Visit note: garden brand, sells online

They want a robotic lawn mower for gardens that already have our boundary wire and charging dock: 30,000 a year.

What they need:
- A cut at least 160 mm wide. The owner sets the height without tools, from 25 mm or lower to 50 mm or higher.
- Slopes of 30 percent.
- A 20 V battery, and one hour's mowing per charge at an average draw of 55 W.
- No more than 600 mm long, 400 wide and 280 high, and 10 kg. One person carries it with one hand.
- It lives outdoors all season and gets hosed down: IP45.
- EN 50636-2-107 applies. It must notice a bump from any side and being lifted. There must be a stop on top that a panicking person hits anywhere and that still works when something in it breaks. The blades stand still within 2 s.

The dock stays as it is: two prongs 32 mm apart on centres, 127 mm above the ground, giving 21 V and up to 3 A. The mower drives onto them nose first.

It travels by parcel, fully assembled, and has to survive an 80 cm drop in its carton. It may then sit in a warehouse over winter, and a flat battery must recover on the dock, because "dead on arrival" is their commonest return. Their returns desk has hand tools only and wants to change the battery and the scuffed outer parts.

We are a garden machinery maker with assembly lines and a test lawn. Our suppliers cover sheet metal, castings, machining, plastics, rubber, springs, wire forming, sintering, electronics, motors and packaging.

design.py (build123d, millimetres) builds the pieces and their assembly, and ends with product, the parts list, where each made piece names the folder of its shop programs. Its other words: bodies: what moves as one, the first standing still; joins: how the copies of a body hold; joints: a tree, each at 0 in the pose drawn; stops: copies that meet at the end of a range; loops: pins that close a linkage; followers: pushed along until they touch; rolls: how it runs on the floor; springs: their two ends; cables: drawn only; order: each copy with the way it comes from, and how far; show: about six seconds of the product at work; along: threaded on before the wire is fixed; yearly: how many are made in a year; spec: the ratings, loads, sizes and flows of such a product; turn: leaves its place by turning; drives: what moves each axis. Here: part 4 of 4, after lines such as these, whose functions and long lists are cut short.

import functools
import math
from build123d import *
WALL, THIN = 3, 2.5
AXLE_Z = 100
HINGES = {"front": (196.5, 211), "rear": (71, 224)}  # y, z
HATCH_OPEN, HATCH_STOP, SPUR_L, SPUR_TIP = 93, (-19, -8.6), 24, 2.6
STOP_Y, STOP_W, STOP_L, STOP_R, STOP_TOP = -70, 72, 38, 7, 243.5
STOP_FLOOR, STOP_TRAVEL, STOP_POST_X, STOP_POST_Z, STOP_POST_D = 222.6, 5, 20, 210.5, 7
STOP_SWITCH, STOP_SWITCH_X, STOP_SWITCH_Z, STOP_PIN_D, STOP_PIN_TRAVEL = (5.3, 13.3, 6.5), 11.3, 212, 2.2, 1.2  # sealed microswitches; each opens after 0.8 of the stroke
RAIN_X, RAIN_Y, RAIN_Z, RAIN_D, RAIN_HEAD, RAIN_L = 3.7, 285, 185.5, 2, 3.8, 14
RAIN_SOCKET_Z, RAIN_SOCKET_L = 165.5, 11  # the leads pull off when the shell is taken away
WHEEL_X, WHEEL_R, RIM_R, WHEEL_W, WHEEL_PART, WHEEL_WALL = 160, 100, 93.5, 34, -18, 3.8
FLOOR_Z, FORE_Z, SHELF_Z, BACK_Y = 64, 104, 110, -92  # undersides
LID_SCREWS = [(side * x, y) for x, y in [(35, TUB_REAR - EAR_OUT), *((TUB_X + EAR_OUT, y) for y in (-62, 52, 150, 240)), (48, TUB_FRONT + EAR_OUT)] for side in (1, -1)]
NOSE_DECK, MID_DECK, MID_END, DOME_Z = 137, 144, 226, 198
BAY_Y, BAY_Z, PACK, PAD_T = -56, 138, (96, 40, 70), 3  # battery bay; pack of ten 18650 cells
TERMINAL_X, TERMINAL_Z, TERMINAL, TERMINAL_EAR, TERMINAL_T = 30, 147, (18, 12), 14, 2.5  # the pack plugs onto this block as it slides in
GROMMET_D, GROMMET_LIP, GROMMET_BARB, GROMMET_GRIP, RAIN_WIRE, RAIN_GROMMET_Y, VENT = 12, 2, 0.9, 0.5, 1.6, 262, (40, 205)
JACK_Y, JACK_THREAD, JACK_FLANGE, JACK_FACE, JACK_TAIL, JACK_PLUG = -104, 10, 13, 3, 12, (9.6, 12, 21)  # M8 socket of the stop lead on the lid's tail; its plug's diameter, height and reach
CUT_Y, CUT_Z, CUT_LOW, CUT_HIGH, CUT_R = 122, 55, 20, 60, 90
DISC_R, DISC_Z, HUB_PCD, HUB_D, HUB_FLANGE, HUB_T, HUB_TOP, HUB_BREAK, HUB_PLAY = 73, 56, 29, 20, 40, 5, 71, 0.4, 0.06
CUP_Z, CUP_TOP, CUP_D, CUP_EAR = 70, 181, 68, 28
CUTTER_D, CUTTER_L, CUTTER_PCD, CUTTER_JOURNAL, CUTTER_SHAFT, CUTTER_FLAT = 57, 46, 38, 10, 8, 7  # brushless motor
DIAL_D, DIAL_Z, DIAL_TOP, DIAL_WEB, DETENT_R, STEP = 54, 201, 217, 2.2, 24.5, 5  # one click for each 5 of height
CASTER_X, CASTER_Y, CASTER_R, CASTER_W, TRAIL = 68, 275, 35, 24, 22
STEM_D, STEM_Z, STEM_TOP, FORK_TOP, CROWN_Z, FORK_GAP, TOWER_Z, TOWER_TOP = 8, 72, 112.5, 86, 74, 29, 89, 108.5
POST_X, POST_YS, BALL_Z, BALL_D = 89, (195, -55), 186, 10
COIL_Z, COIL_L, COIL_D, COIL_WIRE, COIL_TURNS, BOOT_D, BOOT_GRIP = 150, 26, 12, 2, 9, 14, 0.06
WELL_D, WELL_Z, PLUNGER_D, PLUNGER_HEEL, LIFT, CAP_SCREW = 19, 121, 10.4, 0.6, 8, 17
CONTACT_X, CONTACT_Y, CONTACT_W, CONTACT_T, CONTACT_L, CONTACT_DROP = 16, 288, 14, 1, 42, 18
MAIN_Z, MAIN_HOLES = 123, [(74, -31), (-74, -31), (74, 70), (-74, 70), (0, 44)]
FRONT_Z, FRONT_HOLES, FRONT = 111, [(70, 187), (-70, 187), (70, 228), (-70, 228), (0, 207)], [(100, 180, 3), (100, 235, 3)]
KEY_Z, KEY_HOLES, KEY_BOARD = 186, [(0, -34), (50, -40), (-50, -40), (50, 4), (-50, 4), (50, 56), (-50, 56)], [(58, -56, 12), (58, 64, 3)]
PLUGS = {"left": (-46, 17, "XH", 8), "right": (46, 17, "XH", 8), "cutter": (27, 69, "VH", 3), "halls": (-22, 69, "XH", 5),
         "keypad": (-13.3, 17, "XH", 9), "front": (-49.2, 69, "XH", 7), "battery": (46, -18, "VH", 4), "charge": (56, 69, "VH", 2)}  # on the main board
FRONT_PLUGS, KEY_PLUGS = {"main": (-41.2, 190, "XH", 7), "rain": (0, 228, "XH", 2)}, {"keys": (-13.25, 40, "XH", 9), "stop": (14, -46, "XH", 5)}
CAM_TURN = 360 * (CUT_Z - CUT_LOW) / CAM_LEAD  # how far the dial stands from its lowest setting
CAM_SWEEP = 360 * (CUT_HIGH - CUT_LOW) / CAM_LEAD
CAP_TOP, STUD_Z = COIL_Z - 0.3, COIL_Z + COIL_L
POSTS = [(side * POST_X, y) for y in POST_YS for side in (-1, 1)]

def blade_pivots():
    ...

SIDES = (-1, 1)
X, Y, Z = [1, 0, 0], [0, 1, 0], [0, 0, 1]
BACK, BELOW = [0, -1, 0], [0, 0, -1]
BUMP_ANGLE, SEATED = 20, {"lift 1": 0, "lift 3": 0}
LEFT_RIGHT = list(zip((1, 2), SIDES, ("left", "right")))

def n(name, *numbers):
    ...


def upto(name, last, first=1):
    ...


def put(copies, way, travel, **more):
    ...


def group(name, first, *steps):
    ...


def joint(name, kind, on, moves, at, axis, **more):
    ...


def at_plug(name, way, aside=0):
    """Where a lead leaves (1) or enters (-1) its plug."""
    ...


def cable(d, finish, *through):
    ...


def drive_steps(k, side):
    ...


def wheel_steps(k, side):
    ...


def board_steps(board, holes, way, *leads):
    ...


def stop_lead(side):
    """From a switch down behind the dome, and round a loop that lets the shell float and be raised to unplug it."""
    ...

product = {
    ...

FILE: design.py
    "joints": [
        *(joint(f"{word} wheel", "hinge", "frame", f"{word} wheel", (side * WHEEL_X, 0, AXLE_Z), [-1, 0, 0]) for _, side, word in LEFT_RIGHT),
        *(joint(f"{word} swivel", "hinge", "frame", f"{word} fork", (side * CASTER_X, CASTER_Y, TOWER_Z), Z) for _, side, word in LEFT_RIGHT),
        *(joint(f"{word} caster", "hinge", f"{word} fork", f"{word} caster", (side * CASTER_X, CASTER_Y - TRAIL, CASTER_R), [-1, 0, 0]) for _, side, word in LEFT_RIGHT),
        joint("dial", "hinge", "frame", "dial", (0, CUT_Y, DIAL_Z), BELOW, range=[-CAM_TURN, CAM_SWEEP - CAM_TURN], holds_by=["Detent ball-1", "Height dial-1"]),
        joint("detent", "slide", "frame", "detent", (0, CUT_Y - DETENT_R, DIAL_Z), BELOW, range=[0, 1]),
        joint("height", "slide", "frame", "cutter", (0, CUT_Y, CUP_TOP), Z, range=[CUT_LOW - CUT_Z, CUT_HIGH - CUT_Z]),
        joint("disc", "hinge", "cutter", "disc", (0, CUT_Y, DISC_Z), BELOW),
        *(joint(f"blade {k}", "hinge", "disc", f"blade {k}", (x, CUT_Y + y, CUT_Z), Z) for k, ((x, y), _) in enumerate(blade_pivots(), 1)),
        # Raised at one end, the shell pivots on the plungers of the other end, which stay down
        *(joint(f"lift {k}", "slide", "frame", f"plunger {k}", (x, y, MID_DECK), Z, range=[0, LIFT], after={f"lift {other}": 0 for other in ((3, 4) if k < 3 else (1, 2))}) for k, (x, y) in enumerate(POSTS, 1)),
        *(joint(f"bump {k}", "hinge", f"plunger {k}", f"post {k}", (x, y, COIL_Z + COIL_L / 2), X, range=[-BUMP_ANGLE, BUMP_ANGLE], flexes=f"Bending spring-{k}", after=SEATED) for k, (x, y) in enumerate(POSTS, 1)),
        joint("socket", "ball", "post 3", "shell", (*POSTS[2], BALL_Z), Z, range={"tilt": [-BUMP_ANGLE - 2, BUMP_ANGLE + 2], "lean": [-BUMP_ANGLE, BUMP_ANGLE], "turn": [-5, 5]}, after=SEATED),
        *(joint(f"{which} hatch", "hinge", "shell", f"{which} hatch", (0, y, z), [-1, 0, 0], range=[0, HATCH_OPEN], holds_by="hand") for which, (y, z) in HINGES.items()),
        joint("stop", "slide", "shell", "button", (0, STOP_Y, STOP_FLOOR), BELOW, range=[0, STOP_TRAVEL]),
        *(joint(f"stop switch {k}", "slide", "shell", f"switch pin {k}", (side * STOP_SWITCH_X, STOP_Y, STOP_SWITCH_Z), BELOW, range=[0, STOP_PIN_TRAVEL]) for k, side, _ in LEFT_RIGHT),
    ],
    "loops": [{"between": ["shell", f"post {k}"], "type": "ball", "at": [*POSTS[k - 1], BALL_Z], "axis": Z} for k in (1, 2, 4)],
    "stops": [
        *({"joint": "dial", "at": at, "between": ["Height cam-1", "Follower pin-1"]} for at in (-CAM_TURN, CAM_SWEEP - CAM_TURN)),
        *({"joint": f"lift {k}", "at": at, "between": [f"Lift plunger-{k}", other]} for k in (1, 2, 3, 4) for at, other in ((0, "Lid-1"), (LIFT, f"Post cap-{k}"))),
        *({"joint": "bump 3", "at": at, "between": ["Upper shell-1", "Lid-1"]} for at in (-BUMP_ANGLE, BUMP_ANGLE)),
        {"joint": "stop", "at": 0, "between": ["Stop washer-1", "Stop guide-1"]},
        {"joint": "stop", "at": STOP_TRAVEL, "between": ["Stop button-1", "Surround-1"]},
        {"joint": "front hatch", "at": 0, "between": ["Hatch magnet-1", "Catch magnet-1"]},
        {"joint": "rear hatch", "at": 0, "between": ["Hatch magnet-3", "Catch magnet-3"]},
        *({"joint": f"{which} hatch", "at": HATCH_OPEN, "between": [f"{which.title()} hatch-1", "Upper shell-1"]} for which in HINGES),
    ],
    "followers": [
        {"joint": "height", "between": ["Follower pin-1", "Height cam-1"], "toward": -1},
        {"joint": "detent", "between": ["Detent ball-1", "Height dial-1"], "toward": -1},
        *({"joint": f"stop switch {k}", "between": [f"Stop switch pin-{k}", f"Stop washer-{k}"], "toward": 1} for k in (1, 2)),
    ],
    "springs": [
        *({"copy": f"Bending spring-{k}", "from": [f"plunger {k}", [x, y, COIL_Z]], "to": [f"post {k}", [x, y, STUD_Z]]} for k, (x, y) in enumerate(POSTS, 1)),
        *({"copy": f"Post boot-{k}", "from": ["frame", [x, y, MID_DECK + THIN]], "to": [f"post {k}", [x, y, STUD_Z + THIN]]} for k, (x, y) in enumerate(POSTS, 1)),
        *({"copy": f"Lift spring-{k}", "from": [f"plunger {k}", [x, y, WELL_Z + WALL]], "to": ["frame", [x, y, MID_DECK]]} for k, (x, y) in enumerate(POSTS, 1)),
        *({"copy": f"Stop spring-{k}", "from": ["shell", [side * STOP_POST_X, STOP_Y, STOP_FLOOR]], "to": ["button", [side * STOP_POST_X, STOP_Y, STOP_TOP - THIN]]} for k, side, _ in LEFT_RIGHT),
        {"copy": "Cutter bellows-1", "from": ["frame", [0, CUT_Y, FORE_Z]], "to": ["cutter", [0, CUT_Y, CUP_Z - 1]]},
    ],
    "drives": [
        *({"joint": f"{word} wheel", "by": [f"Gearmotor-{k}", f"Gearmotor shaft-{k}"], "rated": 3.5, "peak": 8, "speed": 155} for k, _, word in LEFT_RIGHT),
        {"joint": "disc", "by": ["Cutter motor-1", "Cutter shaft-1"], "rated": 0.2, "peak": 0.4, "speed": 18000},
    ],
    "rolls": {"along": Y, "wheels": [[f"{word} {kind}", f"{name}-{k}"] for kind, name in (("wheel", "Drive wheel"), ("caster", "Caster wheel")) for k, _, word in LEFT_RIGHT]},
    # Supply rails
    #   Pack: 15 to 21 V, 5S2P with its protection board; 4-way VH plug (10 A) with the thermistor between the poles; 10 A fuse
    #   VM: from the pack through a P-channel switch (50 A). The power key closes it and the controller holds it; switched off, no stage has supply and nothing drains the pack
    #   Charge: 21 V, 3 A from the dock through both contacts, 4 A fuse, P-channel switch, choke with freewheeling diode, shunt and blocking diode; 2-way VH plug.
    #   That switch is open unless the controller holds it closed: only from 0 to 45 C at the thermistor, and until the current has fallen to 0.2 A
    #   Below 15 V at the pack it is pulsed to hold 0.4 A; a pack still below that after an hour is refused
    #   5 V, 3 A: TPS5430 from VM or the dock.  3.3 V, 0.8 A: AMS1117 from 5 V, for the controller, the Hall sensors and both small boards
    # Drives, sensors and their leads
    #   Each wheel motor, 0.5 A rated, held to 1 A (8 N m) by its shunt: a DRV8313 (2.5 A); 8-way XH lead (3 A) with three phases and the Hall sensors, which also count its turns
    #   Cutter motor, 4 A rated, held to 8 A: three BTN8962 half bridges (30 A); 3-way VH lead for the phases, 5-way XH lead for its Hall sensors
    #   All three motors take sine waves on all phases, timed by their Hall sensors, so no phase has to float
    #   Brakes: none; the stages short the windings
    #   Stop button: at rest it holds two microswitches closed, which ride with it on the shell; their leads, M8 plug, 5-way lead to the keypad board, 9-way keypad lead.
    #   Either switch, a broken lead, a lost button or a shell taken off opens a channel; without the controller, that shorts the windings of cutter and wheels.
    #   The controller reads both channels, keeps the stop until keys are pressed, and switches VM off if they disagree or a motor runs on
    #   Keys, display and three-axis sensor: I2C on the keypad lead. The sensor reads the shell's magnet: aside on a bump, half as strong when the tail is raised on the rear plungers
    #   Tilt sensor with gyroscope, and buzzer: on the main board. A lift by the handle pitches the mower faster than a lawn does and unloads both wheels, which stops the cutter
    #   Two boundary-wire coils and the lift sensors of the front plungers: front board, 7-way lead.  Rain electrodes: two wires to the front board
    "cables": [
        cable(4.5, "black rubber", ([TERMINAL_X, BAY_Y, TERMINAL_Z + 5], Z), ([39, -36.5, 172], [0.42, 0.91, 0]), at_plug("battery", -1)),
        *(cable(5, "black rubber", ([side * 17, -14.5, 115], Z), ([side * 17, -14.5, 134], Z), ([side * 31.5, 1, 155], [side * 0.68, 0.73, 0]), at_plug(word, -1)) for _, side, word in LEFT_RIGHT),
        *(cable(d, "black rubber", ("cutter", [x, CUT_Y - 26.5, CUP_Z + WALL + CUTTER_L], Z), ("cutter", [x, CUT_Y - 26.5, 158], Z), ("cutter", [x, CUT_Y - 42, 174], BACK),
                ([side * 13, 58, 170], [side * 0.9, -0.2, -0.4]), at_plug(lead, -1)) for d, x, side, lead in ((4.5, 2, 1, "cutter"), (3, -2.4, -1, "halls"))),
        cable(4, "grey rubber", at_plug("keys", 1), ([-28, 40, 161], [-1, 0, 0]), ([-52, 18, 169], BACK), ([-52, -35, 172], BACK), ([-28, -58, 172], X), ([-4, -35, 170], Y),
              ([-9, 3, 157], [-0.2, 0.8, -0.55]), at_plug("keypad", -1)),  # a loop, so that the lid lifts off
        cable(4, "grey rubber", at_plug("main", 1), ([-49, 177, 136], [-0.55, -0.83, 0]), ([-63, 135, 136], BACK), ([-63, 105, 143], [0.1, -0.9, 0.42]), ([-55, 81, 150], [0.47, -0.88, 0]), at_plug("front", -1)),
        *(cable(2.4, finish, ([side * CONTACT_X, CONTACT_Y - 14, NOSE_DECK - WALL - 2.2], BACK), ([side * CONTACT_X, 240, 131], BACK), ([40, 198 + 4 * side, 133], [0.7, -0.7, 0]), ([62 + 1.5 * side, 140, 136], BACK),
                ([62 + 1.5 * side, 105, 143], [-0.1, -0.9, 0.42]), ([58 + 2 * side, 80, 150], [-0.3, -0.95, 0]), at_plug("charge", -1, 2 * side)) for side, finish in zip(SIDES, ("black rubber", "red rubber"))),
        *(cable(RAIN_WIRE, "black rubber", ("shell", [side * RAIN_X, RAIN_Y, RAIN_SOCKET_Z], BELOW), ([side * 22, 280, 153], [side, -0.2, 0]), ([side * 52, 260, 150], BACK), ([side * 30, 244, 150], [-side, 0, 0]),
                ([side * 8, 255, 152], [-side * 0.7, 0.7, 0]), ([side * RAIN_WIRE, RAIN_GROMMET_Y, 141], BELOW), ([side * RAIN_WIRE, RAIN_GROMMET_Y, 130], BELOW), ([side * 16, 266, 120], [side, 0, 0]),
                ([side * 38, 254, 120], BACK), ([side * 20, 241, 121], [-side, -0.2, 0]), ([side * 6, 233, 130], [-side * 0.7, -0.7, 0]), at_plug("rain", -1, 1.2 * side)) for side in SIDES),  # loops above and below the lid
        *(stop_lead(side) for side in SIDES),
        cable(3, "grey rubber", ([0, JACK_Y, MID_DECK - JACK_TAIL], BELOW), ([0, JACK_Y + 9.5, 122], Y), ([0, JACK_Y + 19, 132], Z), ([2, -81, 152], [0.1, 0.4, 0.9]), ([8, -61, 161], [0.3, 0.95, 0]), at_plug("stop", -1)),
    ],
    # Plugs are listed with their boards; those of the lid's and the shell's leads go in while these are held open
    "order": [
        {"put": ["Tub-1"]},

        put(n("Caster bush", 1, 3), BELOW, 30), put(upto("Stem O-ring", 2), Z, 40), put(n("Caster bush", 2, 4), Z, 40),
        put(upto("Guide rod", 2), Z, 40),
        put("Battery terminal-1", Z, 30), put(upto("Terminal screw", 2), Z, 20),
        *(step for k, side, _ in LEFT_RIGHT for step in drive_steps(k, side)),
        group("cutter", "Cutter cup-1", put("Motor O-ring-1", Z, 130), put(["Cutter motor-1", "Cutter shaft-1"], Z, 130),
              group("cam", "Height cam-1", put("Cam bridge-1", Z, 30), put("Spindle clip-1", Z, 30)), put("@cam", Z, 60), put("Follower pin-1", Y, 30)),
        put("@cutter", Z, 140),  # the bridge is pressed onto the rods, and carries cam and cutter from here on
        *(put(copy, BELOW, 60) for copy in ("Cutter bellows-1", "Bellows clamp-1", upto("Clamp screw", 6))),
        *(put(copy, BELOW, 40) for copy in ("Guard-1", upto("Motor sleeve", 4), upto("Motor screw", 4))),
        put("Disc hub-1", BELOW, 40), put("Hub washer-1", BELOW, 30), put("Hub screw-1", BELOW, 30),
        group("disc", "Cutting disc-1", put(upto("Blade insert", 3), Z, 15), put(upto("Blade", 3), BELOW, 10), put(upto("Blade screw", 3), BELOW, 15)),
        put("@disc", BELOW, 30), put(upto("Disc screw", 3), BELOW, 30),
        *board_steps("Main board", MAIN_HOLES, Z, *PLUGS),
        *board_steps("Front board", FRONT_HOLES, Z, *FRONT_PLUGS),
        put("Lid seal-1", Z, 100),
        group("lid", "Lid-1",
              put("Keymat-1", BELOW, 90), *board_steps("Keypad board", KEY_HOLES, BELOW, *KEY_PLUGS),
              put(["Display window-1", "Vent membrane-1", "Grommet-1", "Detent-1", "Detent ball-1", "Stop jack-1"], Z, 20), put("Stop jack nut-1", BELOW, 25),
              *(put(upto(name, 2), Z, 25) for name in ("Contact sleeve", "Contact O-ring", "Charging contact", "Contact seal", "Contact screw")),
              *(put(upto(name, 2), BELOW, 25) for name in ("Ring terminal", "Contact washer", "Contact nut")),
              *(step for k in (1, 2) for step in (group(f"plunger {k}", f"Lift plunger-{k}", put(f"Lift magnet-{k}", BELOW, 10)), put(f"@plunger {k}", Z, 40))),
              put(n("Lift plunger", 3, 4), Z, 60), *(put(upto(name, 4), Z, 60) for name in ("Lift spring", "Cap O-ring", "Post cap")), put(upto("Cap screw", 8), Z, 30),
              put(upto("Bending spring", 4), Z, 60), put(upto("Ball stud", 4), Z, 40), put(upto("Post boot", 4), Z, 60)),
        put("@lid", Z, 110), put(upto("Lid screw", len(LID_SCREWS)), Z, 30),
        put("Spindle O-ring-1", Z, 20), put("Height dial-1", Z, 20), put("Dial screw-1", Z, 20),
        put("Handle-1", BELOW, 60), put(upto("Handle screw", 4), BELOW, 60),
        group("battery", "Battery pack-1", put("Battery pad-1", Z, 10), put("Battery pad-2", BACK, 45)),
        *(put(copy, BELOW, 90) for copy in ("@battery", "Cover gasket-1", "Battery cover-1", upto("Cover screw", 6))),
        *(step for k, side, _ in LEFT_RIGHT for step in wheel_steps(k, side)),
        group("shell", "Upper shell-1",
              put(["Bump magnet-1", *upto("Post socket", 4)], BELOW, 130), put(upto("Socket screw", 8), BELOW, 130), put(upto("Catch magnet", 4), Z, 15),
              group("skirt", "Skirt-1", put("Bumper-1", Y, 230)),
              put("@skirt", BELOW, 150), put(upto("Skirt screw", 8), BELOW, 150),
              put("Tail strip-1", BELOW, 80), put(upto("Strip screw", 2), BELOW, 80),
              group("rear hatch", "Rear hatch-1", put(n("Hatch magnet", 3, 4), BELOW, 30)), put("@rear hatch", Z, 40),
              group("front hatch", "Front hatch-1", put(n("Hatch magnet", 1, 2), BELOW, 30)), put("@front hatch", Z, 40),
              group("surround", "Surround-1",
                    group("stop guide", "Stop guide-1", *(put([f"Stop switch-{k}", f"Stop switch pin-{k}"], Z, 30) for k in (1, 2))), put("@stop guide", BELOW, 40), put("Guide screw-1", BELOW, 20),
                    put(upto("Rain electrode", 2) + upto("Stop spring", 2), Z, 25), put("Stop button-1", Z, 40),
                    put(upto("Stop washer", 2), BELOW, 20), put(upto("Stop screw", 2), BELOW, 20)),
              put("@surround", Z, 70), put(upto("Surround screw", 7) + upto("Rain socket", 2), BELOW, 170)),
        put("Stop plug-1", Z, 30), put("@shell", Z, 200),
    ],
    "show": [
        {"move": {f"{which} hatch": HATCH_OPEN for which in HINGES}, "seconds": 0.8},
        {"move": {"dial": -CAM_SWEEP * 0.6}, "seconds": 1},
        {"move": {"front hatch": 0, "rear hatch": 0}, "seconds": 0.7},
        {"move": {"roll": 400, "disc": 2160}, "seconds": 2, "steady": True},
        {"move": {"bump 3": BUMP_ANGLE, **SEATED, "disc": 2520}, "seconds": 0.3},
        {"move": {"bump 3": 0, **SEATED, "roll": 250, "left swivel": 180, "right swivel": -180, "disc": 3600}, "seconds": 1},
        {"move": {"stop": STOP_TRAVEL}, "seconds": 0.3},
        {"move": {"stop": 0}, "seconds": 0.3},
    ],
    "spec": {"grams": 8700, "volts": 20, "watts": 55, "run_hours": 1, "ip": 45},
}
